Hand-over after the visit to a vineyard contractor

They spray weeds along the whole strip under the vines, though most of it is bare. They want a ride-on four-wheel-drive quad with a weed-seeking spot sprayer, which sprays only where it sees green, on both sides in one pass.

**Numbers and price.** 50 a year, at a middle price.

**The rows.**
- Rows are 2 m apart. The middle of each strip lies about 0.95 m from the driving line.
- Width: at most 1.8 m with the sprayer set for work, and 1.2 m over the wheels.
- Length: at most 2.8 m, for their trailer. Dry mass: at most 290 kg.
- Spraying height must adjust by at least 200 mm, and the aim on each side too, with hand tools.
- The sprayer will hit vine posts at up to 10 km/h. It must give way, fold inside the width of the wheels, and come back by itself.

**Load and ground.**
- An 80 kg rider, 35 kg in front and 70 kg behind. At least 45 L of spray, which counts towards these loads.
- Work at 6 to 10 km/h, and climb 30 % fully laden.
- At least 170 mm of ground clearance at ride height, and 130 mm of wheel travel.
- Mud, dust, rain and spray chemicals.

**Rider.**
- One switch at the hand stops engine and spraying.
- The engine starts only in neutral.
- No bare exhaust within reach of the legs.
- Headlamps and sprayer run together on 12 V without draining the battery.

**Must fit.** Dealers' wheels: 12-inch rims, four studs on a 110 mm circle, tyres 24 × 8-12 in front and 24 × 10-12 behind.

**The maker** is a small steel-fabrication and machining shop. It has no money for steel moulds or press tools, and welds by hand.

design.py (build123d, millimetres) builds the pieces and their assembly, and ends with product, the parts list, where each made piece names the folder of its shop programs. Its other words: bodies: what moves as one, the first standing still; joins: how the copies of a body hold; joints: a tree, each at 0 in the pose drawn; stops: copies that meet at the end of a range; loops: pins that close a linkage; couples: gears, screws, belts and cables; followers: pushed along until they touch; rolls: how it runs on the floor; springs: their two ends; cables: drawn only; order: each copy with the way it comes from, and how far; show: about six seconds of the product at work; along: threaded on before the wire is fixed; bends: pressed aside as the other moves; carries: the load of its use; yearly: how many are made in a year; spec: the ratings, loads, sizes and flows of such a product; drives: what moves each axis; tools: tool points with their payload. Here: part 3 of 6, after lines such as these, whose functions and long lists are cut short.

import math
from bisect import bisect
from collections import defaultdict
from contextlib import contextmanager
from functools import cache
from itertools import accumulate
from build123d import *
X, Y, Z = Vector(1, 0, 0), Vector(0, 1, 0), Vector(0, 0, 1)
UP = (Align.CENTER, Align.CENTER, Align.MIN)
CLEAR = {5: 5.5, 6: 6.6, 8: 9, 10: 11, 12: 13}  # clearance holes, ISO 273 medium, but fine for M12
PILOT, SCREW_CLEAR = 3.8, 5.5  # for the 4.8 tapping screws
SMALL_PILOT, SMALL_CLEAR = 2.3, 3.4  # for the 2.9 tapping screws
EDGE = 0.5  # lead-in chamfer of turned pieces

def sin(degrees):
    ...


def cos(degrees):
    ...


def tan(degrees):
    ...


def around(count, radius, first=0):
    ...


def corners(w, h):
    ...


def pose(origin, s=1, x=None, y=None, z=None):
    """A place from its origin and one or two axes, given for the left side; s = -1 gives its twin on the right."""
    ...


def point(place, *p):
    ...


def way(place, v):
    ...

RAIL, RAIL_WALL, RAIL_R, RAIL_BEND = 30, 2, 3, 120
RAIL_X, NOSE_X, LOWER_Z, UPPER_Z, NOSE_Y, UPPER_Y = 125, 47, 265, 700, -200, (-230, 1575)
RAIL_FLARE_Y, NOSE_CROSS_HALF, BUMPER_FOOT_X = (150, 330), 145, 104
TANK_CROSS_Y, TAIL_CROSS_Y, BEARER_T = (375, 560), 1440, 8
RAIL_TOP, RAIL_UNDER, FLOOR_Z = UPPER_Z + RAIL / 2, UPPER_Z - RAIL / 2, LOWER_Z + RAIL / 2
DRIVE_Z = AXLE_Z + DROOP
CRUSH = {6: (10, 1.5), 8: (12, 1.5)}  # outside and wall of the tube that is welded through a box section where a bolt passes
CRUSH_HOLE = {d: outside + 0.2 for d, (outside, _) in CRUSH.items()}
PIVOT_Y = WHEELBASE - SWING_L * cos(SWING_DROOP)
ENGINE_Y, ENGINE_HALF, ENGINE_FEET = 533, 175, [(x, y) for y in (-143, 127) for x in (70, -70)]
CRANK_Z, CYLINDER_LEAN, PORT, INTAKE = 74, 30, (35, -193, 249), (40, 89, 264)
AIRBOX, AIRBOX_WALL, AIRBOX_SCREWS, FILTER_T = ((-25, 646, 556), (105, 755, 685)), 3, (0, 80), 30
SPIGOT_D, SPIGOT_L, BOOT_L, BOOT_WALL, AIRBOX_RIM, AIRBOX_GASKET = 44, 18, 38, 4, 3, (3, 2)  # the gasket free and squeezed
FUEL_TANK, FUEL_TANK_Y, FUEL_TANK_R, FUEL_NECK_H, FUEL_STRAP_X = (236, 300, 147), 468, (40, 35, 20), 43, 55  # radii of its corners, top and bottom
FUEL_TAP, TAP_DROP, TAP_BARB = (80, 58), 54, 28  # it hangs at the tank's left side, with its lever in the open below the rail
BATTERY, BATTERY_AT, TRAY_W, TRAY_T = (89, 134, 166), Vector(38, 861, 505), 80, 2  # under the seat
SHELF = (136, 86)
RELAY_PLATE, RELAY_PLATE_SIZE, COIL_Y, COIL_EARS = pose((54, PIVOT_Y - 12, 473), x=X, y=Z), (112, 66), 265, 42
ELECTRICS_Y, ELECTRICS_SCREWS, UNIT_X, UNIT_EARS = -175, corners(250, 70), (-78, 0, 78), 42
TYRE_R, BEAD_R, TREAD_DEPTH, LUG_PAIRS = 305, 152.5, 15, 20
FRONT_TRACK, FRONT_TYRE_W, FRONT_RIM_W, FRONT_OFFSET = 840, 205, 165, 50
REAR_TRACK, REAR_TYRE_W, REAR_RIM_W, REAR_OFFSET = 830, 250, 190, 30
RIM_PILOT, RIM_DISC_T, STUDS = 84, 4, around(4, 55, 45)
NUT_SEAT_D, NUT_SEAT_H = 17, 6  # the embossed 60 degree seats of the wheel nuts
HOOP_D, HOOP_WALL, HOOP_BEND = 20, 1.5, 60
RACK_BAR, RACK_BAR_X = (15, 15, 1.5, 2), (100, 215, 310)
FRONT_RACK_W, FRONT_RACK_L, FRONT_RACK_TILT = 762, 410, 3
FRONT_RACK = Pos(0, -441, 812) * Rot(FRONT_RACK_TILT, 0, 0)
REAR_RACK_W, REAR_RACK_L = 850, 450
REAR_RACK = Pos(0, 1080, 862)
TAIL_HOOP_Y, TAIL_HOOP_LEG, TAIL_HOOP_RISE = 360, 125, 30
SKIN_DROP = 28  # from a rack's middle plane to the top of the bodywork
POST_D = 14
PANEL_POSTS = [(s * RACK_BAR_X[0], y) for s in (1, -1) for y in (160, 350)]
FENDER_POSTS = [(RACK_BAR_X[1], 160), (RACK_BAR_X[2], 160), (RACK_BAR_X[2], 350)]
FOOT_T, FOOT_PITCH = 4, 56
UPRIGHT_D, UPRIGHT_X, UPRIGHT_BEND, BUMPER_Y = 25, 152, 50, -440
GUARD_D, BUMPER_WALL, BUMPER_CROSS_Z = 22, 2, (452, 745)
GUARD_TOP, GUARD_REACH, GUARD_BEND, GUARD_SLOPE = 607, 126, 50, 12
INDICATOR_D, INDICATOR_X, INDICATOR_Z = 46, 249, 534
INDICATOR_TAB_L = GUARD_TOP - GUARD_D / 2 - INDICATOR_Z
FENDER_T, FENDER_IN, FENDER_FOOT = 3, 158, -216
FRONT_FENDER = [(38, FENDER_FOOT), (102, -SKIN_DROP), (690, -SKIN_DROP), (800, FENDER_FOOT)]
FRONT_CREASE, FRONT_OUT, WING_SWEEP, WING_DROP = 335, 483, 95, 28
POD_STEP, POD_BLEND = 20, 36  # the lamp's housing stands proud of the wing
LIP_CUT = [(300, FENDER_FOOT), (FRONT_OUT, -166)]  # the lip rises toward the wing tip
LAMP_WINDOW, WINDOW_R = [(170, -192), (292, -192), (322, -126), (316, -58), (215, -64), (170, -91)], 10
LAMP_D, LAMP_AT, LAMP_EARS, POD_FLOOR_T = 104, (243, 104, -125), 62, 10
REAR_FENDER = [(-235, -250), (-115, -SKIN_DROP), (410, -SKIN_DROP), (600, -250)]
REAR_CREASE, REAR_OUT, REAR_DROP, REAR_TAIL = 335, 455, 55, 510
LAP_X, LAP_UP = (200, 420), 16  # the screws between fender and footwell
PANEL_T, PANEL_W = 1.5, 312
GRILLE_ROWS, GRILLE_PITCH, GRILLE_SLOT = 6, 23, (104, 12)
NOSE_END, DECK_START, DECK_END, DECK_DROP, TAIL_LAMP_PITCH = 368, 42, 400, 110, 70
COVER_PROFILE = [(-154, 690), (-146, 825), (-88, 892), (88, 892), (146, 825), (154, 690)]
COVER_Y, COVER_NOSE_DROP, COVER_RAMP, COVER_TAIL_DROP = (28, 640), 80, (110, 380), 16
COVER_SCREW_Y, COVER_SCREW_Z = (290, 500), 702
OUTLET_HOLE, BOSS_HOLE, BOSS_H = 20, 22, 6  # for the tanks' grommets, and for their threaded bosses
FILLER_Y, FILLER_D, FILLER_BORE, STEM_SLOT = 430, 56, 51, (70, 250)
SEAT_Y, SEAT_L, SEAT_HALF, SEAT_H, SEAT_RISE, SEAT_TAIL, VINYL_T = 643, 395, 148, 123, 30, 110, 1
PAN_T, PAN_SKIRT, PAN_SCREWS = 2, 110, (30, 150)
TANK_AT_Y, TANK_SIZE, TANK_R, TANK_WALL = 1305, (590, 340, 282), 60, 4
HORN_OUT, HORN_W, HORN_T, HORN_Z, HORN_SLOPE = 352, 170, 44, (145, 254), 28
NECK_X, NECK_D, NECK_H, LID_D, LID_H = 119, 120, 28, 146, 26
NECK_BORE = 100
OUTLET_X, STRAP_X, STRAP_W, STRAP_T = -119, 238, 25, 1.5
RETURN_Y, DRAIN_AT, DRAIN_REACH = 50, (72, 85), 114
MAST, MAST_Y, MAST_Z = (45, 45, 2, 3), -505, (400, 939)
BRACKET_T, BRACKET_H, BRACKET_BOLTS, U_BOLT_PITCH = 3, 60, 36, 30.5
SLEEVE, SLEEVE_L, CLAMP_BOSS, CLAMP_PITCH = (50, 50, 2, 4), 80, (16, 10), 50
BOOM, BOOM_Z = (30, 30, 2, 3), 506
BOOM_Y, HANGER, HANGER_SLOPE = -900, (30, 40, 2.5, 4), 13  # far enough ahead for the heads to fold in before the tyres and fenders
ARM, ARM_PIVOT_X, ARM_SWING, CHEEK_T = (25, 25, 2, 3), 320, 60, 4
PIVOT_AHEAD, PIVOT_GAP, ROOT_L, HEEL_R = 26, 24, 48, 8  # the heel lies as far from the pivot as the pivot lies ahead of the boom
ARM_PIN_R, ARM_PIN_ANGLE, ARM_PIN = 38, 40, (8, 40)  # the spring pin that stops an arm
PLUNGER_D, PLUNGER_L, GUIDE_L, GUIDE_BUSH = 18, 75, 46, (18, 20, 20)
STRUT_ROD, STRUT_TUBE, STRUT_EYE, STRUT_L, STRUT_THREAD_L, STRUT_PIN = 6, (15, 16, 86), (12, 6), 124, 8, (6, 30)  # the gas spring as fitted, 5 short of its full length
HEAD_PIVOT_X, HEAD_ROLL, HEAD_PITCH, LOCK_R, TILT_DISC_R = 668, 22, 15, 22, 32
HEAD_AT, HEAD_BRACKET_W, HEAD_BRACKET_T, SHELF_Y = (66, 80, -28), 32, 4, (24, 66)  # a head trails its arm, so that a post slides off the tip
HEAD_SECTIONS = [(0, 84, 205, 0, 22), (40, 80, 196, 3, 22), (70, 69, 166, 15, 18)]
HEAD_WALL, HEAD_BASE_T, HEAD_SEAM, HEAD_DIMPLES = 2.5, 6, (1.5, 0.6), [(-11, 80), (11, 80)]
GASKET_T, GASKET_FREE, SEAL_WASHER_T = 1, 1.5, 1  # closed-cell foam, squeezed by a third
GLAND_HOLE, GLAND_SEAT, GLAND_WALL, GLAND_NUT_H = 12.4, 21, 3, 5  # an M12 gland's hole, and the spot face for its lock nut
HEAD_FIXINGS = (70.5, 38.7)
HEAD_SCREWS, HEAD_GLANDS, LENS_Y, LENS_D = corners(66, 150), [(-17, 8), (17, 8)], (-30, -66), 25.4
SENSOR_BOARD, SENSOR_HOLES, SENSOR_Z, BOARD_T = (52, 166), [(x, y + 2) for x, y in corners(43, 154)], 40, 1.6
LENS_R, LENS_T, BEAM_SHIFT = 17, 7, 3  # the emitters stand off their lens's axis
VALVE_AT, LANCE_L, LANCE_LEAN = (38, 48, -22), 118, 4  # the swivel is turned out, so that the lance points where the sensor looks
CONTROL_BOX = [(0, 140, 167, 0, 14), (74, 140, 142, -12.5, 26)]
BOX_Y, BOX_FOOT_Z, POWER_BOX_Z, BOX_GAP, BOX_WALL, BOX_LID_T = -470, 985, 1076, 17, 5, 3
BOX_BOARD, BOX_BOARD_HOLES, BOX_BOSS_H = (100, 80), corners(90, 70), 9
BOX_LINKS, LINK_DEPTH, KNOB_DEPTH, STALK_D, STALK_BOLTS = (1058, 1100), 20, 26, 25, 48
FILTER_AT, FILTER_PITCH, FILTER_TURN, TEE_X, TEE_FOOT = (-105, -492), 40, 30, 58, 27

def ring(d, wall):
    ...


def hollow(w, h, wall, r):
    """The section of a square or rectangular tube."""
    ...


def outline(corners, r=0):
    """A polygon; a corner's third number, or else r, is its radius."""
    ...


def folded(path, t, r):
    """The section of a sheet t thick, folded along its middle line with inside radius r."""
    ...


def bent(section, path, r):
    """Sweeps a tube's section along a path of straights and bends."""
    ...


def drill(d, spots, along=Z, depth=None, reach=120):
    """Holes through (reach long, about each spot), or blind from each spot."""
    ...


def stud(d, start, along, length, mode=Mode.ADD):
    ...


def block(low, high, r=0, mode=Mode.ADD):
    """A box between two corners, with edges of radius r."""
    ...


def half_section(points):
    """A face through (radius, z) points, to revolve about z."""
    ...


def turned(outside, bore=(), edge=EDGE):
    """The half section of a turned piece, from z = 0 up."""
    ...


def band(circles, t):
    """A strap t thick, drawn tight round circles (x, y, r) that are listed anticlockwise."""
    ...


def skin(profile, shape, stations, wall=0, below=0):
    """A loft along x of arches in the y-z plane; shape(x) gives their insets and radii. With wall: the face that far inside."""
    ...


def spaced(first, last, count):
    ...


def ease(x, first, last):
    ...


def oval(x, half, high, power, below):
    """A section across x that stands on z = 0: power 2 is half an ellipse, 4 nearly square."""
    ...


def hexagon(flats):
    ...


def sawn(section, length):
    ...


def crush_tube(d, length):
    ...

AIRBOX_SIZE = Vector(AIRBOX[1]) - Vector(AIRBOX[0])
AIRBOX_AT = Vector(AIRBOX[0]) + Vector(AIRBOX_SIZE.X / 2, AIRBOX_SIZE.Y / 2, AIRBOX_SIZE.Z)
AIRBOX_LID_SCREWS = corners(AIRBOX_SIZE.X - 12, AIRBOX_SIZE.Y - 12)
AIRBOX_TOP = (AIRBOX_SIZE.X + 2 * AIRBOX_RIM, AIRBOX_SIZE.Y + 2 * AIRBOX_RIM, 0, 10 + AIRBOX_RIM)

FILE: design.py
CARBURETTOR_MOUTH = Vector(INTAKE) + Vector(0, ENGINE_Y, DRIVE_Z)


def make_airbox():
    """Its origin is the middle of its mouth."""
    w, d, h = AIRBOX_SIZE
    x, _, z = CARBURETTOR_MOUTH - AIRBOX_AT
    with BuildPart() as p:
        extrude(slab(0, w, d, 0, 10), -h)
        extrude(slab(0, *AIRBOX_TOP), -4)
        block((-w / 2 + 10, d / 2 - 1, -4), (w / 2 - 10, PIVOT_Y + 14 - AIRBOX_AT.Y, 0))
        stud(SPIGOT_D, (x, -d / 2, z), -Y, SPIGOT_L)
        extrude(slab(0, w, d, 0, 10, AIRBOX_WALL), AIRBOX_WALL - h, mode=Mode.SUBTRACT)
        for at in AIRBOX_LID_SCREWS:
            stud(12, at, -Z, 14)
        for a, b in corners(w - 2 * AIRBOX_WALL - 4, FILTER_T + 3):  # the element's guides
            block((a - 3, b - 1.5, 1 - h), (a + 3, b + 1.5, 0))
        drill(6, AIRBOX_LID_SCREWS, -Z, 11)
        drill(SPIGOT_D - 2 * AIRBOX_WALL, [(x, -d / 2 - SPIGOT_L, z)], Y, SPIGOT_L + AIRBOX_WALL)
        drill(SCREW_CLEAR, [(a - AIRBOX_AT.X, PIVOT_Y - AIRBOX_AT.Y) for a in AIRBOX_SCREWS], reach=20)
    return p.part


def make_airbox_gasket():
    """Its bar seals the top of the element."""
    w, d, _ = AIRBOX_SIZE
    room = (d - FILTER_T) / 2 - AIRBOX_WALL
    with BuildPart() as p:
        with BuildSketch():
            add(slab(0, *AIRBOX_TOP))
            for s in (1, -1):
                add(outline([(k * x, s * (FILTER_T / 2 + y)) for k in (1, -1) for x, y in ((w / 2 - AIRBOX_WALL, 0), (w / 2 - AIRBOX_WALL, room - 14), (w / 2 - 17, room))[::k]], 3), mode=Mode.SUBTRACT)
            with Locations(*AIRBOX_LID_SCREWS):
                Circle(CLEAR[5] / 2, mode=Mode.SUBTRACT)
        extrude(amount=AIRBOX_GASKET[0] / 2, both=True)
    return p.part


def make_airbox_lid():
    with BuildPart() as p:
        extrude(slab(0, *AIRBOX_TOP), AIRBOX_WALL)
        with BuildSketch():
            with Locations((0, FILTER_T / 2 + 18)), GridLocations(0, 15, 1, 2):
                SlotOverall(90, 9)  # the inlet, on the dirty side of the element
        extrude(amount=AIRBOX_WALL, mode=Mode.SUBTRACT)
        drill(CLEAR[5], AIRBOX_LID_SCREWS)
    return p.part


def make_intake_boot():
    bore = SPIGOT_D - 0.6  # it is stretched over both spigots
    with BuildPart() as p:
        extrude(ring(SPIGOT_D + 2 * BOOT_WALL, (SPIGOT_D + 2 * BOOT_WALL - bore) / 2), BOOT_L / 2, both=True)
    return p.part


def hose_clip(r):
    with BuildPart() as p:
        extrude(ring(2 * r + 1.4, 0.8), 4.5, both=True)
        block((r + 0.3, -10, -5), (r + 9, 10, 5), 2)
        extrude(Plane.XZ.shift_origin((r + 5, 0, 0)) * hexagon(7), 16)
    return p.part


def make_boot_clip():
    return hose_clip(SPIGOT_D / 2 + BOOT_WALL)


def make_air_filter():
    with BuildPart() as p:
        Box(AIRBOX_SIZE.X - 2 * AIRBOX_WALL, FILTER_T, AIRBOX_SIZE.Z - AIRBOX_WALL, align=(Align.CENTER, Align.CENTER, Align.MAX))
    return p.part


def fuel_tank_body(wall=0):
    (w, d, h), (corner, top, bottom) = FUEL_TANK, FUEL_TANK_R
    with BuildPart() as p:
        extrude(Pos(0, 0, wall) * outline(corners(w - 2 * wall, d - 2 * wall), corner - wall), h - 2 * wall)
        fillet(p.edges().group_by(Axis.Z)[-1], top - wall)
        fillet(p.edges().group_by(Axis.Z)[0], bottom - wall)
    return p.part


def make_fuel_tank():
    with BuildPart() as p:
        add(fuel_tank_body())
        add(fuel_tank_body(TANK_WALL), mode=Mode.SUBTRACT)
        drill(FILLER_BORE, [(0, FILLER_Y - FUEL_TANK_Y, FUEL_TANK[2])], reach=20)
        drill(BOSS_HOLE, [FUEL_TAP], reach=20)
    return p.part


def make_filler_neck():
    bore, r = FILLER_BORE / 2, FILLER_D / 2
    with BuildPart() as p:
        revolve(half_section([(bore - 4, -TANK_WALL), (bore - 0.1, -TANK_WALL), (bore - 0.1, 0), (r + 8, 0), (r + 8, 4), (r, 4), (r, FUEL_NECK_H), (bore - 4, FUEL_NECK_H)]), Axis.Z)
    return p.part


def make_fuel_cap():
    with BuildPart() as p:
        revolve(half_section([(0, 0), (FILLER_D / 2, 0), (FILLER_D / 2, -11), (37, -11), (35, 9, 5), (0, 9)]), Axis.Z)
        drill(12, around(8, 40))
    return p.part


def make_fuel_tap():
    """z = 0 is the face of its boss. Its union nut lets the lever be set to face outward; a quarter turn forward shuts it."""
    end = TAP_DROP + TAP_BARB
    with BuildPart() as p:
        extrude(hexagon(22), -13)
        revolve(half_section([(0, 30), (4, 30), (4, 9), (7, 9), (7, -TAP_DROP), (3, -TAP_DROP), (3, -end), (0, -end)]), Axis.Z)
        stud(26, (-11, 0, -TAP_DROP), X, 28)  # the valve
        stud(16, (17, 0, -TAP_DROP), X, 5)
        block((19, -3, -TAP_DROP - 36), (28, 3, 8 - TAP_DROP), 2)  # the lever
        drill(4, [(0, 0)], reach=2 * end)
    return p.part


def make_tank_boss():
    """Spun into its hole until it fuses; its flange lies on the tank at z = 0, and stands out to +z."""
    r = BOSS_HOLE / 2 - 0.1
    with BuildPart() as p:
        revolve(half_section([(7, -TANK_WALL), (r, -TANK_WALL), (r, 0), (17, 0), (17, 3), (12, 3), (12, BOSS_H), (7, BOSS_H)]), Axis.Z)
    return p.part


def grommet(bore, hole, flange, t):
    """Its flange lies on the tank at z = 0, and its shank, 0.8 larger than the hole, points to -z."""
    with BuildPart() as p:
        revolve(half_section([(bore / 2, t), (flange / 2, t), (flange / 2, 0), (hole / 2 + 0.4, 0), (hole / 2 + 0.4, -8), (hole / 2 - 1.5, -11), (bore / 2, -11)]), Axis.Z)
    return p.part


def make_fuel_strap():
    (_, d, h), (_, r, low) = FUEL_TANK, FUEL_TANK_R
    under = [(y - FUEL_TANK_Y + s * (RAIL / 2 - RAIL_R), RAIL_R - RAIL, RAIL_R) for y, s in zip(TANK_CROSS_Y, (-1, 1))]
    with BuildPart() as p:
        extrude(Plane.YZ * band(under + [(d / 2 - low, low, low), (d / 2 - r, h - r, r), (r - d / 2, h - r, r), (low - d / 2, low, low)], STRAP_T), STRAP_W / 2, both=True)
    return p.part


def make_battery():
    w, d, h = BATTERY
    with BuildPart() as p:
        block((-w / 2, -d / 2, 0), (w / 2, d / 2, h - 8), 3)
        for s in (1, -1):
            block((14, s * 52 - 7, h - 9), (30, s * 52 + 7, h))
    return p.part


def make_battery_strap():
    _, w, h = BATTERY
    under = [(s * (wide / 2 - 0.3), 0.3 - k * TRAY_T, 0.45) for s in (-1, 1) for wide, k in ((TRAY_W, 2), (SHELF[0], 1))[::s]]
    with BuildPart() as p:
        extrude(Plane.XZ * band(under + [(s * (w / 2 - 3), h - 11, 3) for s in (1, -1)], 2), STRAP_W / 2, both=True)
    return p.part


def make_electrics_plate():
    with BuildPart() as p:
        extrude(outline(corners(2 * RAIL_X + RAIL, 108), 8), 3)
        drill(SCREW_CLEAR, ELECTRICS_SCREWS)
        drill(PILOT, [(x, s * UNIT_EARS) for x in UNIT_X for s in (1, -1)])
    return p.part


def electrical_unit(high, fins=0):
    with BuildPart() as p:
        with BuildSketch():
            SlotCenterToCenter(2 * UNIT_EARS, 16, rotation=90)
        extrude(amount=4)
        extrude(outline(corners(62, 66), 6), high)
        for k in range(fins):
            block((-25 + 8 * k, -28, high), (-23 + 8 * k, 28, high + 12))
        drill(SCREW_CLEAR, [(0, s * UNIT_EARS) for s in (1, -1)])
    return p.part


def make_voltage_regulator():
    return electrical_unit(16, 7)


def make_ignition_unit():
    return electrical_unit(24)


def make_starter_relay():
    return electrical_unit(36)


def make_fuse_box():
    return electrical_unit(32)


def make_flasher_relay():
    with BuildPart() as p:
        extrude(Pos(0, 0, 32) * outline(corners(28, 28), 3), 24)
    return p.part


def make_relay_plate():
    with BuildPart() as p:
        w, h = RELAY_PLATE_SIZE
        extrude(outline([(w / 2, -h / 2), (w / 2, h / 2), (-w / 2, h / 2, 10), (-w / 2, -h / 2, 10)]), 3)
        drill(CLEAR[5], [(s * UNIT_EARS, 0) for s in (1, -1)])
    return p.part

def make_ignition_coil():
    """It hangs by the ends of its core."""
    with BuildPart() as p:
        with BuildSketch():
            SlotCenterToCenter(2 * COIL_EARS, 16, rotation=90)
        extrude(amount=4)
        block((-8, -26, 2), (8, 26, 12))
        stud(36, (0, -30, 24), Y, 60)
        fillet(p.edges().filter_by(GeomType.CIRCLE).filter_by(lambda e: abs(e.radius - 18) < 0.01 and abs(abs(e.arc_center.Y) - 30) < 0.01), 3)
        drill(SCREW_CLEAR, [(0, s * COIL_EARS) for s in (1, -1)])
    return p.part


# ---------------------------------------------------------------- Wheels
def tyre(width, rim_w):
    """A carcass with staggered chevron lugs that run over the shoulders."""
    w, bead, base = width / 2, rim_w / 2, TYRE_R - TREAD_DEPTH
    both = lambda half: half + [(p[0], -p[1], *p[2:]) for p in half[-2::-1]]
    lugs = []
    for s in (1, -1):
        with BuildPart() as crown:
            extrude(Plane.YZ.offset(base - 20) * outline([(a, s * b) for a, b in ((-12, -12), (10, -16), (46, 0.52 * w), (20, 0.56 * w))]), 60, dir=X)
            Cylinder(TYRE_R, width, mode=Mode.INTERSECT, rotation=(0, 0, 180))
        with BuildPart() as shoulder:
            extrude(Plane.YZ.offset(base - 42) * outline([(a, s * b) for a, b in ((-20, 0.66 * w), (10, 0.62 * w), (22, 1.2 * w), (-14, 1.2 * w))]), 80, dir=X)
            extrude(half_section([(a, s * b) for a, b in ((200, 0), (200, w), (TYRE_R - 36, w), (TYRE_R - 17, w - 11), (TYRE_R - 6, w - 30), (TYRE_R, 0))]), 40, both=True, mode=Mode.INTERSECT)
        for k in range(LUG_PAIRS):
            turn = (k + (s < 0) / 2) * 360 / LUG_PAIRS
            lugs += [crown.part.rotate(Axis.Z, turn), shoulder.part.rotate(Axis.Z, turn + 9)]
    with BuildPart() as p:
        revolve(half_section(both([(BEAD_R, bead), (BEAD_R + 14, bead), (212, w + 1, 50), (base - 13, w - 9, 30), (base + 2, 0, 300)])), Axis.Z)
        add(lugs)
        revolve(half_section(both([(BEAD_R - 1, bead - 12), (BEAD_R + 16, bead - 10), (215, w - 13, 50), (base - 26, w - 16, 26), (base - 10, 0, 290)])), Axis.Z, mode=Mode.SUBTRACT)
    return p.part


def rim(width, offset):
    """A steel rim with its drop centre toward the outside (+z), and a pressed disc."""
    w, well = width / 2, BEAD_R - 19
    outside = [(BEAD_R + 13, -w - 3), (BEAD_R + 13, -w), (BEAD_R, -w), (BEAD_R, 0), (well, 14), (well, offset + 12), (BEAD_R, offset + 20), (BEAD_R, w), (BEAD_R + 13, w), (BEAD_R + 13, w + 3)]
    inside = [(BEAD_R - 3, w + 3), (BEAD_R - 3, offset + 22), (well - 3, offset + 14), (100, offset + 14), (76, offset + RIM_DISC_T), (RIM_PILOT / 2, offset + RIM_DISC_T), (RIM_PILOT / 2, offset),
              (77, offset), (101, offset + 10), (well - 3, offset + 10), (well - 3, 12), (BEAD_R - 3, -2), (BEAD_R - 3, -w - 3)]
    with BuildPart() as p:
        revolve(half_section(outside + inside), Axis.Z)
        with Locations(*[(*at, offset) for at in STUDS]):
            Cylinder(11, NUT_SEAT_H, align=UP)
            Cone(NUT_SEAT_D / 2 - NUT_SEAT_H * tan(30), NUT_SEAT_D / 2, NUT_SEAT_H, align=UP, mode=Mode.SUBTRACT)
        drill(12, [(*at, offset) for at in STUDS])
        drill(22, [(*at, offset + 12) for at in around(8, 114, 22.5)], reach=10)
    return p.part


def make_front_tyre():
    return tyre(FRONT_TYRE_W, FRONT_RIM_W)


def make_rear_tyre():
    return tyre(REAR_TYRE_W, REAR_RIM_W)


def make_front_rim():
    return rim(FRONT_RIM_W, FRONT_OFFSET)


def make_rear_rim():
    return rim(REAR_RIM_W, REAR_OFFSET)


# ---------------------------------------------------------------- Racks and bumper
FRONT_HOOP = [(0, 0), (FRONT_RACK_W / 2, 0), (FRONT_RACK_W / 2, FRONT_RACK_L), (0, FRONT_RACK_L)]
REAR_HOOP = [(0, 0), (REAR_RACK_W / 2, 0), (REAR_RACK_W / 2, REAR_RACK_L), (0, REAR_RACK_L)]
TAIL_HOOP = [(-REAR_RACK_W / 2, 0), (-REAR_RACK_W / 2, TAIL_HOOP_LEG), (REAR_RACK_W / 2, TAIL_HOOP_LEG), (REAR_RACK_W / 2, 0)]
UPRIGHT = [(UPRIGHT_X, BUMPER_Y, FRONT_RACK.position.Z - 6), (UPRIGHT_X, BUMPER_Y, 418), (BUMPER_FOOT_X, BUMPER_Y + 125, LOWER_Z), (BUMPER_FOOT_X, NOSE_Y - RAIL - FOOT_T, LOWER_Z)]
GUARD_APEX = GUARD_REACH + GUARD_BEND / tan(GUARD_SLOPE / 2)
GUARD = [(0, 0), (GUARD_APEX, 0), (0, -GUARD_APEX * tan(GUARD_SLOPE))]
FRONT_LEG_AT = point(FRONT_RACK, RAIL_X, FRONT_RACK_L, 0)
FRONT_LEG_L, REAR_LEG_L = FRONT_LEG_AT.Z - RAIL_TOP - FOOT_T, REAR_RACK.position.Z - RAIL_TOP - FOOT_T
LEG_D = 18
POST_L = SKIN_DROP - RACK_BAR[1] / 2
PLATE_SCREWS = [(x, y) for x in (-RACK_BAR_X[1], RACK_BAR_X[0]) for y in (65, 310)]


def make_front_rack_hoop():
    with BuildPart() as p:
        bent(ring(HOOP_D, HOOP_WALL), FRONT_HOOP, HOOP_BEND)
    return p.part


def make_rear_rack_hoop():
    with BuildPart() as p:
        bent(ring(HOOP_D, HOOP_WALL), REAR_HOOP, HOOP_BEND)
    return p.part


def make_tail_hoop():
    with BuildPart() as p:
        bent(ring(LEG_D, HOOP_WALL), TAIL_HOOP, HOOP_BEND - 15)
        drill(HOOP_D, [TAIL_HOOP[0], TAIL_HOOP[-1]], Vector(0, cos(TAIL_HOOP_RISE), -sin(TAIL_HOOP_RISE)), reach=90)
    return p.part


def make_front_rack_bar():
    with BuildPart() as p:
        extrude(hollow(*RACK_BAR), FRONT_RACK_L)
        drill(HOOP_D, [(0, 0, 0), (0, 0, FRONT_RACK_L)], X)
        drill(PILOT, [(0, 0, y) for _, y in PLATE_SCREWS[:2]], Y)
    return p.part


def make_rear_rack_bar():
    with BuildPart() as p:
        extrude(hollow(*RACK_BAR), REAR_RACK_L)
        drill(HOOP_D, [(0, 0, 0), (0, 0, REAR_RACK_L)], X)
    return p.part


def make_rack_post():
    with BuildPart() as p:
        Cylinder(POST_D / 2, POST_L, align=UP)
        drill(6, [(0, 0, 0)])
    return p.part


def rack_leg(length):
    with BuildPart() as p:
        extrude(ring(LEG_D, 2), length)
        drill(HOOP_D, [(0, 0, length)], X)
    return p.part


def make_front_rack_leg():
    return rack_leg(FRONT_LEG_L)


def make_rear_rack_leg():
    return rack_leg(REAR_LEG_L)


def make_rack_foot():
    with BuildPart() as p:
        with BuildSketch():
            RectangleRounded(FOOT_PITCH + 24, RAIL + 4, 6)
            with GridLocations(FOOT_PITCH, 0, 2, 1):
                Circle(CLEAR[8] / 2, mode=Mode.SUBTRACT)
            Circle(3, mode=Mode.SUBTRACT)  # vents the leg
        extrude(amount=FOOT_T)
    return p.part


def upright_path(s):
    return [(s * x, y, z) for x, y, z in UPRIGHT]


def bumper_upright(s):
    with BuildPart() as p:
        bent(ring(UPRIGHT_D, BUMPER_WALL), upright_path(s), UPRIGHT_BEND)
        drill(HOOP_D, [FRONT_RACK.position + X * s * UPRIGHT_X], X)
    return p.part


def make_left_upright():
    return bumper_upright(1)


def make_right_upright():
    return bumper_upright(-1)


def make_bumper_cross():
    with BuildPart() as p:
        extrude(ring(GUARD_D, BUMPER_WALL), 2 * UPRIGHT_X)
        drill(UPRIGHT_D, [(0, 0, 0), (0, 0, 2 * UPRIGHT_X)], X)
    return p.part


def make_bumper_hoop():
    with BuildPart() as p:
        bent(ring(GUARD_D, BUMPER_WALL), GUARD, GUARD_BEND)
        drill(UPRIGHT_D, [GUARD[0], GUARD[-1]], Y, reach=50)
    return p.part


def make_indicator_tab():
    with BuildPart() as p:
        extrude(outline([(-9, -12, 6), (9, -12, 6), (9, INDICATOR_TAB_L), (-9, INDICATOR_TAB_L)]), 3)
        drill(CLEAR[6], [(0, 0)])
    return p.part


def make_indicator():
    with BuildPart() as p:
        revolve(half_section([(0, -14), (3, -14), (3, 0), (10, 0), (INDICATOR_D / 2, 12), (INDICATOR_D / 2, 28, 12), (0, 34)]), Axis.Z)
    return p.part


# ---------------------------------------------------------------- Bodywork
def front_wing(x):
    s = max(x - FRONT_CREASE, 0) / (FRONT_OUT - FRONT_CREASE)
    back = POD_STEP * ease(x, FRONT_CREASE, FRONT_CREASE + POD_BLEND) + (WING_SWEEP - POD_STEP) * s ** 3
    return (back, WING_DROP * s ** 4, 0), (22 + 45 * s ** 2, 70)


def rear_wing(x):
    s = max(x - REAR_CREASE, 0) / (REAR_OUT - REAR_CREASE)
    return (0, REAR_DROP * s ** 3, 0.6 * REAR_DROP * s ** 3), (45 + 25 * s ** 2, 90)


def cover_shape(y):
    drop = COVER_NOSE_DROP * (1 - ease(y, *COVER_RAMP)) + COVER_TAIL_DROP * ease(y, COVER_Y[1] - 140, COVER_Y[1])
    return (0, 0.62 * drop, drop, 0.62 * drop, 0), (55, 55, 55, 55)


def fender_body(profile, wing, crease, out, wall=0, past=0):
    """A straight part and a wing that rolls off toward its tip; with wall and past, the room under it."""
    return skin(profile, wing, (FENDER_IN - past, crease), wall, past).fuse(skin(profile, wing, spaced(crease, out + past / 4, 25), wall, past))


def lap_holes(foot, top):
    """Where a footwell is screwed behind a fender's sloping face, and that face's outward normal."""
    up = Vector(0, top[0] - foot[0], top[1] - foot[1]).normalized()
    return [Vector(x, *foot) + up * LAP_UP for x in LAP_X], Vector(0, up.Z, -up.Y) * (1 if up.Y < 0 else -1)


@cache
def front_fender():
    with BuildPart() as p:
        add(fender_body(FRONT_FENDER, front_wing, FRONT_CREASE, FRONT_OUT))
        add(fender_body(FRONT_FENDER, front_wing, FRONT_CREASE, FRONT_OUT, FENDER_T, 4), mode=Mode.SUBTRACT)
        extrude(Plane.XZ * outline(LAMP_WINDOW, WINDOW_R), -LAMP_AT[1], mode=Mode.SUBTRACT)
        (xa, za), (xb, zb) = LIP_CUT
        extrude(Plane.XZ * outline([(2 * xa - xb, 2 * za - zb), (2 * xb - xa, 2 * za - zb), (2 * xb - xa, 2 * zb - za)]), -300, mode=Mode.SUBTRACT)
        drill(CLEAR[6], [(*at, -SKIN_DROP) for at in FENDER_POSTS], reach=20)
        drill(SCREW_CLEAR, *lap_holes(FRONT_FENDER[3], FRONT_FENDER[2]), reach=20)
    return p.part


@cache
def rear_fender():
    with BuildPart() as p:
        add(fender_body(REAR_FENDER, rear_wing, REAR_CREASE, REAR_OUT))
        add(fender_body(REAR_FENDER, rear_wing, REAR_CREASE, REAR_OUT, FENDER_T, 4), mode=Mode.SUBTRACT)
        block((0, REAR_TAIL, -300), (500, 700, 0), mode=Mode.SUBTRACT)
        drill(CLEAR[6], [(*at, -SKIN_DROP) for at in FENDER_POSTS], reach=20)
        drill(SCREW_CLEAR, *lap_holes(REAR_FENDER[0], REAR_FENDER[1]), reach=20)
    return p.part


@cache
def lamp_pod():
    """The lamp's recess, a piece of its own because a vacuum form can't draw under its brow"""
    x, floor, z = LAMP_AT
    window = lambda f, less=0: outline([(x + (a - x) * f, z + (b - z) * f) for a, b in LAMP_WINDOW], WINDOW_R - less)
    shelf, under = -SKIN_DROP - FENDER_T, -SKIN_DROP - FENDER_T - 5
    with BuildPart() as p:
        extrude(Plane.XZ * window(0.992), -floor - POD_FLOOR_T)
        add(skin(FRONT_FENDER, front_wing, (FENDER_IN, FRONT_CREASE)), mode=Mode.INTERSECT)
        loft([Plane.XZ.offset(-FRONT_FENDER[0][0]) * window(0.965), Plane.XZ.offset(-floor) * window(0.89)], mode=Mode.SUBTRACT)
        extrude(Plane.YZ.offset(205) * outline([(floor + 2, -72), (floor + 8, -72), (floor + 24, under), (176, under), (176, shelf), (floor + 19, shelf), (floor + 2, -64)]), 105)
        block((200, 140, under), (324, 176, shelf))
        drill(LAMP_D + 0.6, [LAMP_AT], Y, reach=60)
        drill(SMALL_PILOT, [(x + s * LAMP_EARS, floor + POD_FLOOR_T, z) for s in (1, -1)], -Y, POD_FLOOR_T - 1.2)
        drill(CLEAR[6], [(*at, shelf) for at in FENDER_POSTS[:2]], reach=20)
    return p.part


def mirrored(part):
    with BuildPart() as p:
        add(part.mirror(Plane.YZ))
    return p.part


def make_left_front_fender():
    return front_fender()


def make_right_front_fender():
    return mirrored(front_fender())


def make_left_rear_fender():
    return rear_fender()


def make_right_rear_fender():
    return mirrored(rear_fender())


def make_left_lamp_pod():
    return lamp_pod()


def make_right_lamp_pod():
    return mirrored(lamp_pod())


def make_headlamp():
    """Bezel and reflector; z = 0 is the back of the pod's floor."""
    r, front = LAMP_D / 2, POD_FLOOR_T + 9
    with BuildPart() as p:
        revolve(half_section([(0, -52), (16, -52), (16, -42), (r - 8, -24, 30), (r, -3), (r, front, 3), (r - 7, front), (r - 7, 0), (r - 14, -20, 30), (0, -40)]), Axis.Z)
        with BuildSketch(Plane.XY.offset(-2)):
            SlotCenterToCenter(2 * LAMP_EARS, 14)
            Circle(r - 3, mode=Mode.SUBTRACT)
        extrude(amount=2)
        drill(SMALL_CLEAR, [(s * LAMP_EARS, 0) for s in (1, -1)])
    return p.part


def make_headlamp_glass():
    r, seat = LAMP_D / 2 - 7, POD_FLOOR_T + 4
    with BuildPart() as p:
        with BuildSketch(Plane.XZ):
            with BuildLine():
                Polyline((0, seat + 14), (0, seat), (r, seat), (r, seat + 4))
                TangentArc((0, seat + 14), (r, seat + 4), tangent=(1, 0))
            make_face()
        revolve(axis=Axis.Z)
    return p.part


def make_nose_panel():
    (ya, za), (yb, zb) = FRONT_FENDER[:2]
    foot, brow = Vector(0, ya + 8, za), Vector(0, yb + 8, zb - PANEL_T / 2)
    with BuildPart() as p:
        extrude(Plane.YZ * folded([(foot.Y, foot.Z), (brow.Y, brow.Z), (NOSE_END, brow.Z)], PANEL_T, 22), PANEL_W / 2, both=True)
        with BuildSketch(Plane((foot + brow) / 2, x_dir=X, z_dir=X.cross(brow - foot))):
            with Locations((0, -10)), GridLocations(GRILLE_SLOT[0] + 26, GRILLE_PITCH, 2, GRILLE_ROWS):
                SlotOverall(*GRILLE_SLOT)
        extrude(amount=5, both=True, mode=Mode.SUBTRACT)
        drill(CLEAR[6], [(*at, -SKIN_DROP) for at in PANEL_POSTS], reach=20)
    return p.part


def make_rear_deck():
    top = -SKIN_DROP - PANEL_T / 2
    with BuildPart() as p:
        extrude(Plane.YZ * folded([(DECK_START, top - 60), (DECK_START, top), (DECK_END, top), (DECK_END, top - DECK_DROP)], PANEL_T, 3), PANEL_W / 2, both=True)
        drill(CLEAR[6], [(*at, top) for at in PANEL_POSTS], reach=20)
        drill(CLEAR[6], [(s * TAIL_LAMP_PITCH / 2, DECK_END, top - DECK_DROP / 2) for s in (1, -1)], Y, reach=20)
        drill(16, [(0, DECK_END, top - DECK_DROP / 2)], Y, reach=20)
    return p.part


def make_tail_lamp():
    with BuildPart() as p:
        extrude(outline(corners(130, 56), 16), 32)
        fillet(p.edges().group_by(Axis.Z)[-1], 10)
        for s in (1, -1):
            stud(6, (s * TAIL_LAMP_PITCH / 2, 0, 0), -Z, 12)
    return p.part


COVER_SIDE = Vector(0, COVER_PROFILE[4][1] - COVER_PROFILE[5][1], COVER_PROFILE[5][0] - COVER_PROFILE[4][0]).normalized()
COVER_SCREW_X = COVER_PROFILE[5][0] - (COVER_SCREW_Z - COVER_PROFILE[5][1]) * COVER_SIDE.Z / COVER_SIDE.Y
COVER_BOSS_L = (COVER_SCREW_X - RAIL_X - RAIL / 2) / COVER_SIDE.Y - FENDER_T


def cover_body(wall=0, past=0):
    return skin(COVER_PROFILE, cover_shape, spaced(COVER_Y[0] - past, COVER_Y[1] + past, 22), wall, past)


def make_tank_cover():
    with BuildPart() as p:
        add(cover_body())
        add(cover_body(FENDER_T, 4), mode=Mode.SUBTRACT)
        with BuildSketch(Plane.XY.offset(COVER_PROFILE[1][1] - 60)):
            SlotCenterToCenter(2 * STEM_SLOT[1] - STEM_SLOT[0], STEM_SLOT[0])
            with Locations((FILLER_Y, 0)):
                Circle(FILLER_D / 2 + 3)
        extrude(amount=200, mode=Mode.SUBTRACT)
        for s in (1, -1):
            drill(CLEAR[6], [(y, s * COVER_SCREW_X, COVER_SCREW_Z) for y in COVER_SCREW_Y], Vector(0, s * COVER_SIDE.Y, COVER_SIDE.Z), reach=20)
    return p.part


def seat_body(wall=0, past=0):
    """Lofted rearward along x: it rises to the tank cover in front, and rounds off at its tail."""
    def size(x):
        tail = max(x - SEAT_L + SEAT_TAIL, 0) / SEAT_TAIL
        return SEAT_HALF - 8 * (1 - ease(x, 0, 200)) - 26 * tail ** 3, SEAT_H + SEAT_RISE * (1 - ease(x, -40, 170)) - 52 * tail ** 3
    sections = []
    for x in spaced(-past, SEAT_L - wall, 24):
        inset = [wall * math.hypot(1, b - a) for a, b in zip(size(x - 0.5), size(x + 0.5))]
        sections.append(oval(x, size(x)[0] - inset[0], size(x)[1] - inset[1], 3.4, past))
    return Solid.make_loft(sections)


def make_seat_foam():
    with BuildPart() as p:
        add(seat_body(VINYL_T))
    return p.part


def make_seat_cover():
    with BuildPart() as p:
        add(seat_body())
        add(seat_body(VINYL_T, 0.3), mode=Mode.SUBTRACT)
    return p.part


def make_seat_pan():
    """Its skirts are the side panels; x runs rearward."""
    half = RAIL_X + RAIL / 2 + PAN_T / 2
    with BuildPart() as p:
        extrude(Plane.YZ * folded([(-half, -PAN_SKIRT), (-half, PAN_T / 2), (half, PAN_T / 2), (half, -PAN_SKIRT)], PAN_T, PAN_T), SEAT_L)
        extrude(Plane.XZ * outline([(SEAT_L - 200, -PAN_SKIRT - 1), (SEAT_L + 1, -PAN_SKIRT - 1), (SEAT_L + 1, -RAIL)]), 200, both=True, mode=Mode.SUBTRACT)
        drill(SCREW_CLEAR, [(x, 0, -RAIL / 2) for x in PAN_SCREWS], Y, reach=400)
    return p.part


# ---------------------------------------------------------------- Spray tank
def horn(z, slope, wall):
    """A pair of the horns that a hose is wound on; their undersides slope down into the tank's ends."""
    tip, root, top = HORN_OUT - wall, TANK_SIZE[0] / 2 - TANK_R, z + HORN_T / 2 - wall
    under = lambda x: z - HORN_T / 2 + wall / cos(slope) - (HORN_OUT - x) * tan(slope)
    half = [(root, under(root)), (tip, under(tip), 20 - wall), (tip, top, 20 - wall)]
    with BuildPart() as p:
        extrude(Plane.XZ * outline(half + [(-x, *rest) for x, *rest in half[::-1]]), HORN_W / 2 - wall, both=True)
        fillet([edge for edge in p.edges().filter_by(Plane.XZ) if edge.center().Z > under(root) + 1 or not slope], 18 - wall)
    return p.part


def tank_body(wall=0):
    w, d, h = TANK_SIZE
    with BuildPart() as p:
        block((wall - w / 2, wall - d / 2, wall), (w / 2 - wall, d / 2 - wall, h - wall), TANK_R - wall)
        for z, slope in zip(HORN_Z, (0, HORN_SLOPE)):
            add(horn(z, slope, wall))
            fillet(p.edges(Select.NEW), 8 + wall)
    return p.part


def make_spray_tank():
    with BuildPart() as p:
        add(tank_body())
        add(tank_body(TANK_WALL), mode=Mode.SUBTRACT)
        drill(NECK_BORE, [(NECK_X, 0, TANK_SIZE[2])], reach=20)
        drill(OUTLET_HOLE, [(OUTLET_X, y, TANK_SIZE[2]) for y in (0, RETURN_Y)], reach=20)
        drill(BOSS_HOLE, [DRAIN_AT], reach=20)
    return p.part


def make_tank_neck():
    with BuildPart() as p:
        revolve(half_section([(NECK_BORE / 2, 0), (LID_D / 2 - 1, 0), (LID_D / 2 - 1, 3), (NECK_D / 2, 3), (NECK_D / 2, NECK_H), (NECK_BORE / 2, NECK_H)]), Axis.Z)
    return p.part


def make_tank_lid():
    with BuildPart() as p:
        revolve(half_section([(0, 0), (NECK_D / 2, 0), (NECK_D / 2, 5 - LID_H), (LID_D / 2, 5 - LID_H), (LID_D / 2 - 2, 5, 3), (0, 5)]), Axis.Z)
        drill(10, around(24, LID_D / 2 + 2))  # grip flutes
        drill(2, [(0, 0)])  # vent
    return p.part


def dip_tube():
    """An elbow, with its tube down to the tank's floor."""
    revolve(half_section([(4, 14 - TANK_SIZE[2]), (6, 14 - TANK_SIZE[2]), (6, 6), (10, 6), (10, 26, 4), (0, 26), (0, 20), (4, 20)]), Axis.Z)
    stud(13, (0, 0, 16), -X, 34)


def make_tank_outlet():
    """With the ball valve that is shut before the filter is opened, and a foot strainer that keeps grit from the pump."""
    with BuildPart() as p:
        dip_tube()
        stud(20, (-8, 0, 16), -X, 16)
        block((-19, 8, 13), (-13, 16, 19))
        block((-42, 14, 12), (-11, 18, 20), 1.5)  # the valve's lever
        stud(18, (0, 0, 7 - TANK_SIZE[2]), Z, 50)
        drill(8, [(0, 0, 16)], -X, 40)
        drill(8, [(0, 0, 7 - TANK_SIZE[2])], Z, 60)
    return p.part


def make_tank_return():
    """The bypass comes back through a jet across the floor, which keeps the mix stirred."""
    with BuildPart() as p:
        dip_tube()
        stud(12, (0, 0, 12 - TANK_SIZE[2]), Z, 2)
        drill(8, [(0, 0, 16)], -X, 40)
        drill(4, [(0, 0, 20 - TANK_SIZE[2])], X, 10)
    return p.part


def make_drain_valve():
    """z = 0 is the face of its boss; the spout lies behind the deck."""
    with BuildPart() as p:
        revolve(half_section([(0, 9), (7, 9), (7, 0), (11, 0), (11, -6), (9, -6), (9, -22), (0, -22)]), Axis.Z)
        stud(13, (0, 0, -14), Y, DRAIN_REACH)
        revolve(Pos(0, DRAIN_REACH) * half_section([(0, -1), (10, -1), (10, -27), (6.5, -27), (6.5, -42), (0, -42)]), Axis((0, DRAIN_REACH, 0), Z))
        block((-36, DRAIN_REACH - 3, -2), (4, DRAIN_REACH + 3, 4), 1.5)  # the lever
        drill(10, [(0, 0, -19)], Z, 30)
        drill(8, [(0, 0, -14)], Y, DRAIN_REACH)
        drill(10, [(0, DRAIN_REACH, -8)], -Z, 40)
    return p.part


def make_outlet_grommet():
    return grommet(11.6, OUTLET_HOLE, 38, 6)


def make_return_grommet():
    return make_outlet_grommet()


def make_tank_strap():
    y, top, (_, d, h) = TANK_AT_Y - REAR_RACK.position.Y, RACK_BAR[1] / 2, TANK_SIZE
    with BuildPart() as p:
        extrude(Plane.YZ * band([(0, 0, HOOP_D / 2), (REAR_RACK_L, 0, HOOP_D / 2), (y + d / 2 - TANK_R, top + h - TANK_R, TANK_R), (y - d / 2 + TANK_R, top + h - TANK_R, TANK_R)], STRAP_T), STRAP_W / 2, both=True)
    return p.part


# ---------------------------------------------------------------- Mast and boom
MAST_L = MAST_Z[1] - MAST_Z[0]
BRACKET_Z = (BUMPER_CROSS_Z[0], FRONT_RACK.position.Z)
MAST_BOLTS = [z + s * BRACKET_BOLTS / 2 for z in BRACKET_Z for s in (1, -1)]
BRACKET_BACK = BUMPER_Y - GUARD_D / 2 - MAST_Y
BRACKET_PATH = [(s * (MAST[0] + BRACKET_T) / 2, y) for s in (-1, 1) for y in (-16, BRACKET_BACK - BRACKET_T / 2)[::-s]]
STALK_L = BOX_FOOT_Z - MAST_Z[1] - 2 * BRACKET_T
SLEEVE_Y = MAST_Y + 0.5
HANGER_L = (SLEEVE_Y - SLEEVE[1] / 2 - BOOM_Y - BOOM[1] / 2) / cos(HANGER_SLOPE)
SLEEVE_Z = BOOM_Z + HANGER_L * sin(HANGER_SLOPE) - SLEEVE_L / 2
HEEL = Vector(sin(ARM_SWING / 2), cos(ARM_SWING / 2)) * PIVOT_AHEAD  # it passes the plunger's axis at half swing, so its lever stays between 22 and 26
ARM_PIN_AT = Vector(cos(ARM_PIN_ANGLE), sin(ARM_PIN_ANGLE)) * ARM_PIN_R
PLUNGER_X = ARM_PIVOT_X + HEEL.X - HEEL_R - PLUNGER_L
STRUT_X, GUIDE_X = PLUNGER_X - STRUT_L, ARM_PIVOT_X - PIVOT_GAP - GUIDE_L
ARM_L = HEAD_PIVOT_X + 15 - ARM_PIVOT_X - ROOT_L


def head_on_bracket(s):
    return Pos(s * HEAD_AT[0], *HEAD_AT[1:]) * Rot(HEAD_PITCH, 0, 0)


def make_mast():
    with BuildPart() as p:
        extrude(hollow(*MAST), MAST_L)
        drill(CRUSH_HOLE[8], [(0, 0, z - MAST_Z[0]) for z in MAST_BOLTS], X)
    return p.part


def make_mast_crush_tube():
    return crush_tube(8, MAST[0])


def make_mast_cap():
    with BuildPart() as p:
        extrude(outline(corners(*MAST[:2]), MAST[3]), BRACKET_T)
        drill(6, [(0, 0)])
    return p.part


def make_box_stalk():
    with BuildPart() as p:
        extrude(ring(STALK_D, 2), STALK_L)
    return p.part


def make_box_plate():
    with BuildPart() as p:
        extrude(outline(corners(STALK_BOLTS + 20, 44), 8), BRACKET_T)
        drill(CLEAR[6], [(s * STALK_BOLTS / 2, 0) for s in (1, -1)])
    return p.part


def make_mast_bracket():
    with BuildPart() as p:
        extrude(folded(BRACKET_PATH, BRACKET_T, BRACKET_T), BRACKET_H / 2, both=True)
        drill(CLEAR[8], [(0, 0, s * BRACKET_BOLTS / 2) for s in (1, -1)], X)
        drill(CLEAR[8], [(0, BRACKET_BACK, s * U_BOLT_PITCH / 2) for s in (1, -1)], Y, reach=20)
    return p.part


def make_u_bolt():
    """Its crown's inside lies on y = 0, and its legs point to -y."""
    r = U_BOLT_PITCH / 2
    with BuildPart() as p:
        with BuildLine(Plane.YZ) as line:
            Line((-40, r), (4 - r, r))
            ThreePointArc((4 - r, r), (4, 0), (4 - r, -r))
            Line((4 - r, -r), (-40, -r))
        with BuildSketch(Plane((0, -40, r), z_dir=Y)):
            Circle(4)
        sweep(path=line.wire())
    return p.part


def make_boom_sleeve():
    with BuildPart() as p:
        extrude(hollow(*SLEEVE), SLEEVE_L)
        drill(CLEAR[8], [(0, SLEEVE[1] / 2, (SLEEVE_L + s * CLAMP_PITCH) / 2) for s in (1, -1)], Y, reach=10)
    return p.part


def make_clamp_boss():
    with BuildPart() as p:
        Cylinder(CLAMP_BOSS[0] / 2, CLAMP_BOSS[1], align=UP)
        drill(8, [(0, 0)])
    return p.part


def make_boom_hanger():
    """Mitred to the boom at z = 0, and to the sleeve at its far end."""
    with BuildPart() as p:
        extrude(Pos(0, 0, -HANGER[0]) * hollow(*HANGER), HANGER_L + 2 * HANGER[0])
        for z, s in ((0, 1), (HANGER_L, -1)):
            split(bisect_by=Plane((0, 0, z), z_dir=Vector(-sin(HANGER_SLOPE), 0, cos(HANGER_SLOPE)) * s))
    return p.part


def make_boom_tube():
    with BuildPart() as p:
        extrude(hollow(*BOOM), GUIDE_X, both=True)
        drill(STRUT_PIN[0], [(0, 0, s * STRUT_X) for s in (1, -1)], X)
        drill(PILOT, [(BOOM[0] / 2, 0, TEE_X + TEE_FOOT)], X, reach=10)
    return p.part


def make_boom_cheek():
    """Its origin is the arm's pivot; the ends of the slot stop the arm's pin."""
    front, back = PIVOT_AHEAD - 10, PIVOT_AHEAD + 10
    with BuildPart() as p:
        with BuildSketch():
            add(outline([(-84, front), (-36, front), (-10, -12), (12, -12), (46, 22), (24, ARM_PIN_R + 10), (-18, ARM_PIN_R + 10), (-32, back), (-84, back)], 5))
            SlotArc(Edge.make_circle(ARM_PIN_R, start_angle=ARM_PIN_ANGLE + 0.15, end_angle=ARM_PIN_ANGLE + ARM_SWING - 0.15), ARM_PIN[0] + 0.25, mode=Mode.SUBTRACT)
            Circle(8.3 / 2, mode=Mode.SUBTRACT)
        extrude(amount=CHEEK_T / 2, both=True)
    return p.part


def make_arm_pin():
    return sawn(ring(ARM_PIN[0] + 0.04, 1.5), ARM_PIN[1])


def arm_root_outline():
    """About the pivot. The plunger bears on the round heel; the flanks fall away from it, so that nothing else meets the plunger."""
    relief, flank, boss = 86 - ARM_SWING, -72, 10
    front, back, middle = PIVOT_AHEAD - ARM[1] / 2, PIVOT_AHEAD + ARM[1] / 2, (relief + flank) / 2
    x, y, _ = HEEL - Vector(cos(middle), sin(middle)) * HEEL_R / sin(relief - middle)
    return outline([(-boss, boss, 9.5), (-boss, -boss, 9.5), (8, -boss, 10), (40, front, 12), (ROOT_L, front), (ROOT_L, back), (x + (back - y) / tan(relief), back, 10), (x, y, HEEL_R), (x + (boss - y) / tan(flank), boss, 5.5)])


def make_arm_root():
    with BuildPart() as p:
        extrude(arm_root_outline(), ARM[0] / 2, both=True)
        drill(8.2, [(0, 0)])
        drill(ARM_PIN[0], [ARM_PIN_AT])
    return p.part


def make_boom_arm():
    with BuildPart() as p:
        extrude(hollow(*ARM), ARM_L)
        drill(CRUSH_HOLE[8], [(0, 0, ARM_L - 15)], Y)
        drill(CRUSH_HOLE[6], [(0, 0, ARM_L - 15 - LOCK_R)], Y)
    return p.part


def tapped_crush_tube(d):
    """Tapped, so that no nut stands out of the arm's front for a post to catch on."""
    with BuildPart() as p:
        Cylinder(CRUSH[d][0] / 2, ARM[1])
        drill(d, [(0, 0)])
    return p.part


def make_pivot_crush_tube():
    return tapped_crush_tube(8)


def make_lock_crush_tube():
    return tapped_crush_tube(6)


def make_arm_washer():
    with BuildPart() as p:
        extrude(ring(16, 3.8), (BOOM[0] - ARM[0]) / 2 - 0.1)
    return p.part


PLUNGER = [(PLUNGER_D - 0.03, PLUNGER_L)]  # f7


def make_plunger_guide():
    """Welded on to the end of the boom, and reamed for its bushes afterwards."""
    with BuildPart() as p:
        Box(*BOOM[:2], GUIDE_L, align=UP)
        drill(GUIDE_BUSH[1], [(0, 0)])
        with Locations((0, 0, GUIDE_L)):
            Cone(GUIDE_BUSH[1] / 2, GUIDE_BUSH[1] / 2 + EDGE, EDGE, align=(Align.CENTER, Align.CENTER, Align.MAX), mode=Mode.SUBTRACT)
    return p.part


def make_guide_bush():
    bore, outside, length = GUIDE_BUSH
    with BuildPart() as p:
        revolve(turned([(outside + 0.02, length)], [(bore + 0.02, length)], 0.2), Axis.Z)
    return p.part


def make_plunger():
    with BuildPart() as p:
        revolve(turned(PLUNGER), Axis.Z)
        drill(STRUT_ROD, [(0, 0)], Z, STRUT_THREAD_L + 2)
        drill(STRUT_ROD - 1, [(0, 0)], Z, STRUT_THREAD_L + 6)
    return p.part


def make_gas_spring_tube():
    """The middle of its eye is the origin, and the eye's pin lies along x."""
    (d, start, end), (eye, t) = STRUT_TUBE, STRUT_EYE
    with BuildPart() as p:
        revolve(half_section([(0, start), (d / 2, start, 3), (d / 2, end, 1.5), (0, end)]), Axis.Z)
        stud(eye, -X * t / 2, X, t)
        block((-t / 2, -0.4 * eye, 0), (t / 2, 0.4 * eye, start))
        drill(STRUT_ROD + 0.1, [(0, 0, end)], -Z, end - start - 6)
        drill(STRUT_PIN[0] + 0.1, [(0, 0, 0)], X)
    return p.part


def make_gas_spring_rod():
    """Its piston, which meters the oil, is inside the unit"""
    with BuildPart() as p:
        stud(STRUT_ROD, (0, 0, STRUT_L + STRUT_THREAD_L), -Z, STRUT_TUBE[2] - 12)
    return p.part


def make_strut_pin():
    return sawn(ring(STRUT_PIN[0] + 0.04, 1.2), STRUT_PIN[1])


def coil(wire, outside, coils, free, fitted):
    with BuildPart() as p:
        extrude(ring(outside, wire), fitted)
    return p.part


@cache
def head_bracket():
    """A disc that bears on the back of the arm, a strip beside the head, and a shelf under its tail; the origin is the pivot."""
    t, half, head, (near, far) = HEAD_BRACKET_T, HEAD_BRACKET_W / 2, head_on_bracket(1), SHELF_Y
    beside, r = -HEAD_SECTIONS[0][1] / 2 - 3, TILT_DISC_R
    side = HEAD_AT[0] + beside
    with BuildPart() as p:
        extrude(outline([(0, 0), (side, 0, 2 * t), (side, 20), (side - t, 20), (side - t, t, t), (0, t)]), half, both=True)
        extrude(Plane.XZ * outline([(-r, -r, r - 0.1), (5, -r, 6), (12, -half), (12, half), (5, r, 6), (-r, r, r - 0.1)]), t, dir=Y)
        root = [tuple(point(head, 0, y, z))[1:] for y, z in ((near, 10), (far, 10), (far, 26))]
        extrude(Plane.YZ.offset(side) * outline([(20, half), (20, -half), *root[:2], (*root[2], 6)]), t, dir=-X)
        extrude(head * (Plane.XZ.offset(-near) * outline([(beside, 10), (beside - t, 10), (beside - t, -t, 2 * t), (-30, -t), (-30, 0), (beside, 0, t)])), far - near, dir=way(head, Y))
        extrude(head * outline([(-30, near), (14, near, 6), (14, HEAD_FIXINGS[0] + 11, 6), (-12, HEAD_FIXINGS[0] + 11, 6), (-24, far, 6), (-30, far)]), -t)
        with BuildSketch(Plane.XZ):
            SlotArc(Edge.make_circle(LOCK_R, start_angle=90, end_angle=270), CLEAR[6])
            Circle(8.2 / 2)
        extrude(amount=-t, mode=Mode.SUBTRACT)
        drill(CLEAR[6], [point(head, 0, y, 0) for y in HEAD_FIXINGS], way(head, Z), reach=12)
    return p.part


def make_left_head_bracket():
    return head_bracket()


def make_right_head_bracket():
    return mirrored(head_bracket())

# ---------------------------------------------------------------- Sensor heads
def slab(z, w, h, offset, r, less=0):
    """A rounded rectangle at height z, smaller all round by less."""
    return Pos(0, offset, z) * outline(corners(w - 2 * less, h - 2 * less), r - less)


def make_head_shell():
    top = HEAD_SECTIONS[-1]
    with BuildPart() as p:
        loft([slab(*row) for row in HEAD_SECTIONS])
        fillet(p.edges().group_by(Axis.Z)[-1], 8)
        with BuildPart(mode=Mode.SUBTRACT) as room:
            loft([slab(*row, HEAD_WALL + k * 0.4) for k, row in enumerate(HEAD_SECTIONS[:2])] + [slab(top[0] - HEAD_WALL, *top[1:], HEAD_WALL)])
            fillet(room.edges().group_by(Axis.Z)[-1], 8 - HEAD_WALL)
        for x, y in HEAD_SCREWS:
            block((x - 4.5 - 3 * (x < 0), y - 5, 0), (x + 4.5 + 3 * (x > 0), y + 5, 14))
        drill(SMALL_PILOT, HEAD_SCREWS, Z, 12)
        extrude(slab(top[0], 42, 108, top[3] - 6, 4), -0.6, mode=Mode.SUBTRACT)  # the label's recess
        drill(7, [(*at, top[0]) for at in HEAD_DIMPLES], -Z, 0.8)
        extrude(slab(*HEAD_SECTIONS[1], -3) - slab(*HEAD_SECTIONS[1], HEAD_SEAM[1]), -HEAD_SEAM[0], mode=Mode.SUBTRACT)  # the seam between cap and skirt
    return p.part


def make_head_base():
    with BuildPart() as p:
        extrude(slab(*HEAD_SECTIONS[0]), HEAD_BASE_T)
        chamfer(p.edges().group_by(Axis.Z)[0], 1)
        for y in HEAD_FIXINGS:
            stud(14, (0, y, 0), Z, 16)
        for at in SENSOR_HOLES:
            stud(7, at, Z, SENSOR_Z)
        for y in LENS_Y:
            stud(LENS_D + 4, (0, y, 0), Z, SENSOR_Z - 1)
        drill(LENS_D - 2.4, [(0, y) for y in LENS_Y])
        drill(LENS_D + 0.2, [(0, y) for y in LENS_Y], Z, 5)
        drill(7, [(0, y) for y in HEAD_FIXINGS], Z, 13)
        drill(GLAND_HOLE, HEAD_GLANDS)
        for at in HEAD_GLANDS:
            stud(GLAND_SEAT, (*at, GLAND_WALL), Z, HEAD_BASE_T, mode=Mode.SUBTRACT)
        drill(SMALL_CLEAR, HEAD_SCREWS)
        drill(SMALL_PILOT, [(*at, SENSOR_Z) for at in SENSOR_HOLES], -Z, 10)
    return p.part


def make_head_gasket():
    with BuildPart() as p:
        with BuildSketch():
            add(slab(*HEAD_SECTIONS[0]))
            add(outline(corners(56, 190), 16), mode=Mode.SUBTRACT)
            with Locations(*HEAD_SCREWS):
                Circle(SMALL_CLEAR / 2, mode=Mode.SUBTRACT)
        extrude(amount=GASKET_FREE / 2, both=True)
    return p.part


def make_lens():
    """Curved along y only, so that it throws a line of light across the row."""
    with BuildPart() as p:
        stud(LENS_D, (0, 0, 0), -Z, LENS_T)
        with Locations(Plane.YZ.shift_origin((0, 0, LENS_R - LENS_T + 0.05))):
            Cylinder(LENS_R, 2 * LENS_D, mode=Mode.INTERSECT)
    return p.part


def bare_board(size, holes):
    with BuildPart() as p:
        extrude(outline(corners(*size), 3), BOARD_T)
        drill(3.2, holes)
    return p.part


def make_sensor_board():
    return bare_board(SENSOR_BOARD, SENSOR_HOLES)


def make_control_board():
    return bare_board(BOX_BOARD, BOX_BOARD_HOLES)


def make_power_board():
    return bare_board(BOX_BOARD, BOX_BOARD_HOLES)


LANCE_WAY = Vector(-sin(LANCE_LEAN), 0, -cos(LANCE_LEAN))


def spray_valve():
    """A solenoid valve on its foot, with a swivel lance and a flat-fan nozzle; in the head's coordinates."""
    at, under = Vector(VALVE_AT), -HEAD_BRACKET_T
    with BuildPart() as p:
        block((-9, HEAD_FIXINGS[1] - 9, under - 2), (at.X + 6, HEAD_FIXINGS[0] + 8, under))
        block((at.X - 6, at.Y - 12, at.Z), (at.X + 6, at.Y + 22, under - 1))
        stud(26, at - Y * 14, Y, 44)
        stud(11, at, LANCE_WAY, LANCE_L - 14)
        stud(15, at + LANCE_WAY * (LANCE_L - 16), LANCE_WAY, 16)
        stud(9, at + LANCE_WAY * 70, -X, 26)
        drill(CLEAR[6], [(0, y, under) for y in HEAD_FIXINGS], reach=10)
    return p.part


def make_left_spray_valve():
    return spray_valve()


def make_right_spray_valve():
    return mirrored(spray_valve())


# ---------------------------------------------------------------- Boxes; x to the left, y up, z forward from the lid
def lid_screws(rows):
    return corners(rows[0][1] - 19, rows[0][2] - 19)


def box_shell(rows, nose_r, glands):
    depth, _, _, rise, _ = rows[-1]
    with BuildPart() as outer:
        loft([slab(*row) for row in rows])
        fillet(outer.edges().group_by(Axis.Z)[-1], nose_r)
    with BuildPart() as p:
        add(outer.part)
        loft([slab(*rows[0], BOX_WALL), slab(depth - BOX_WALL, *rows[-1][1:], BOX_WALL)], mode=Mode.SUBTRACT)
        for at in lid_screws(rows):
            stud(13, at, Z, 10)
        for x, y in BOX_BOARD_HOLES:
            stud(8, (x, y + rise, depth - BOX_WALL + 1), -Z, BOX_BOSS_H + 1)
        drill(SMALL_PILOT, lid_screws(rows), Z, 10)
        drill(SMALL_PILOT, [(x, y + rise, depth - BOX_WALL - BOX_BOSS_H) for x, y in BOX_BOARD_HOLES], Z, 10)
        drill(GLAND_HOLE, [(x, -rows[0][2] / 2, z) for x, z in glands], Y, reach=2 * BOX_WALL + 2)
        for x, z in glands:
            stud(GLAND_SEAT, (x, GLAND_WALL - rows[0][2] / 2, z), Y, BOX_WALL, mode=Mode.SUBTRACT)
    return p.part


CONTROL_AT = pose((0, BOX_Y, BOX_FOOT_Z + CONTROL_BOX[0][2] / 2), x=X, y=Z)
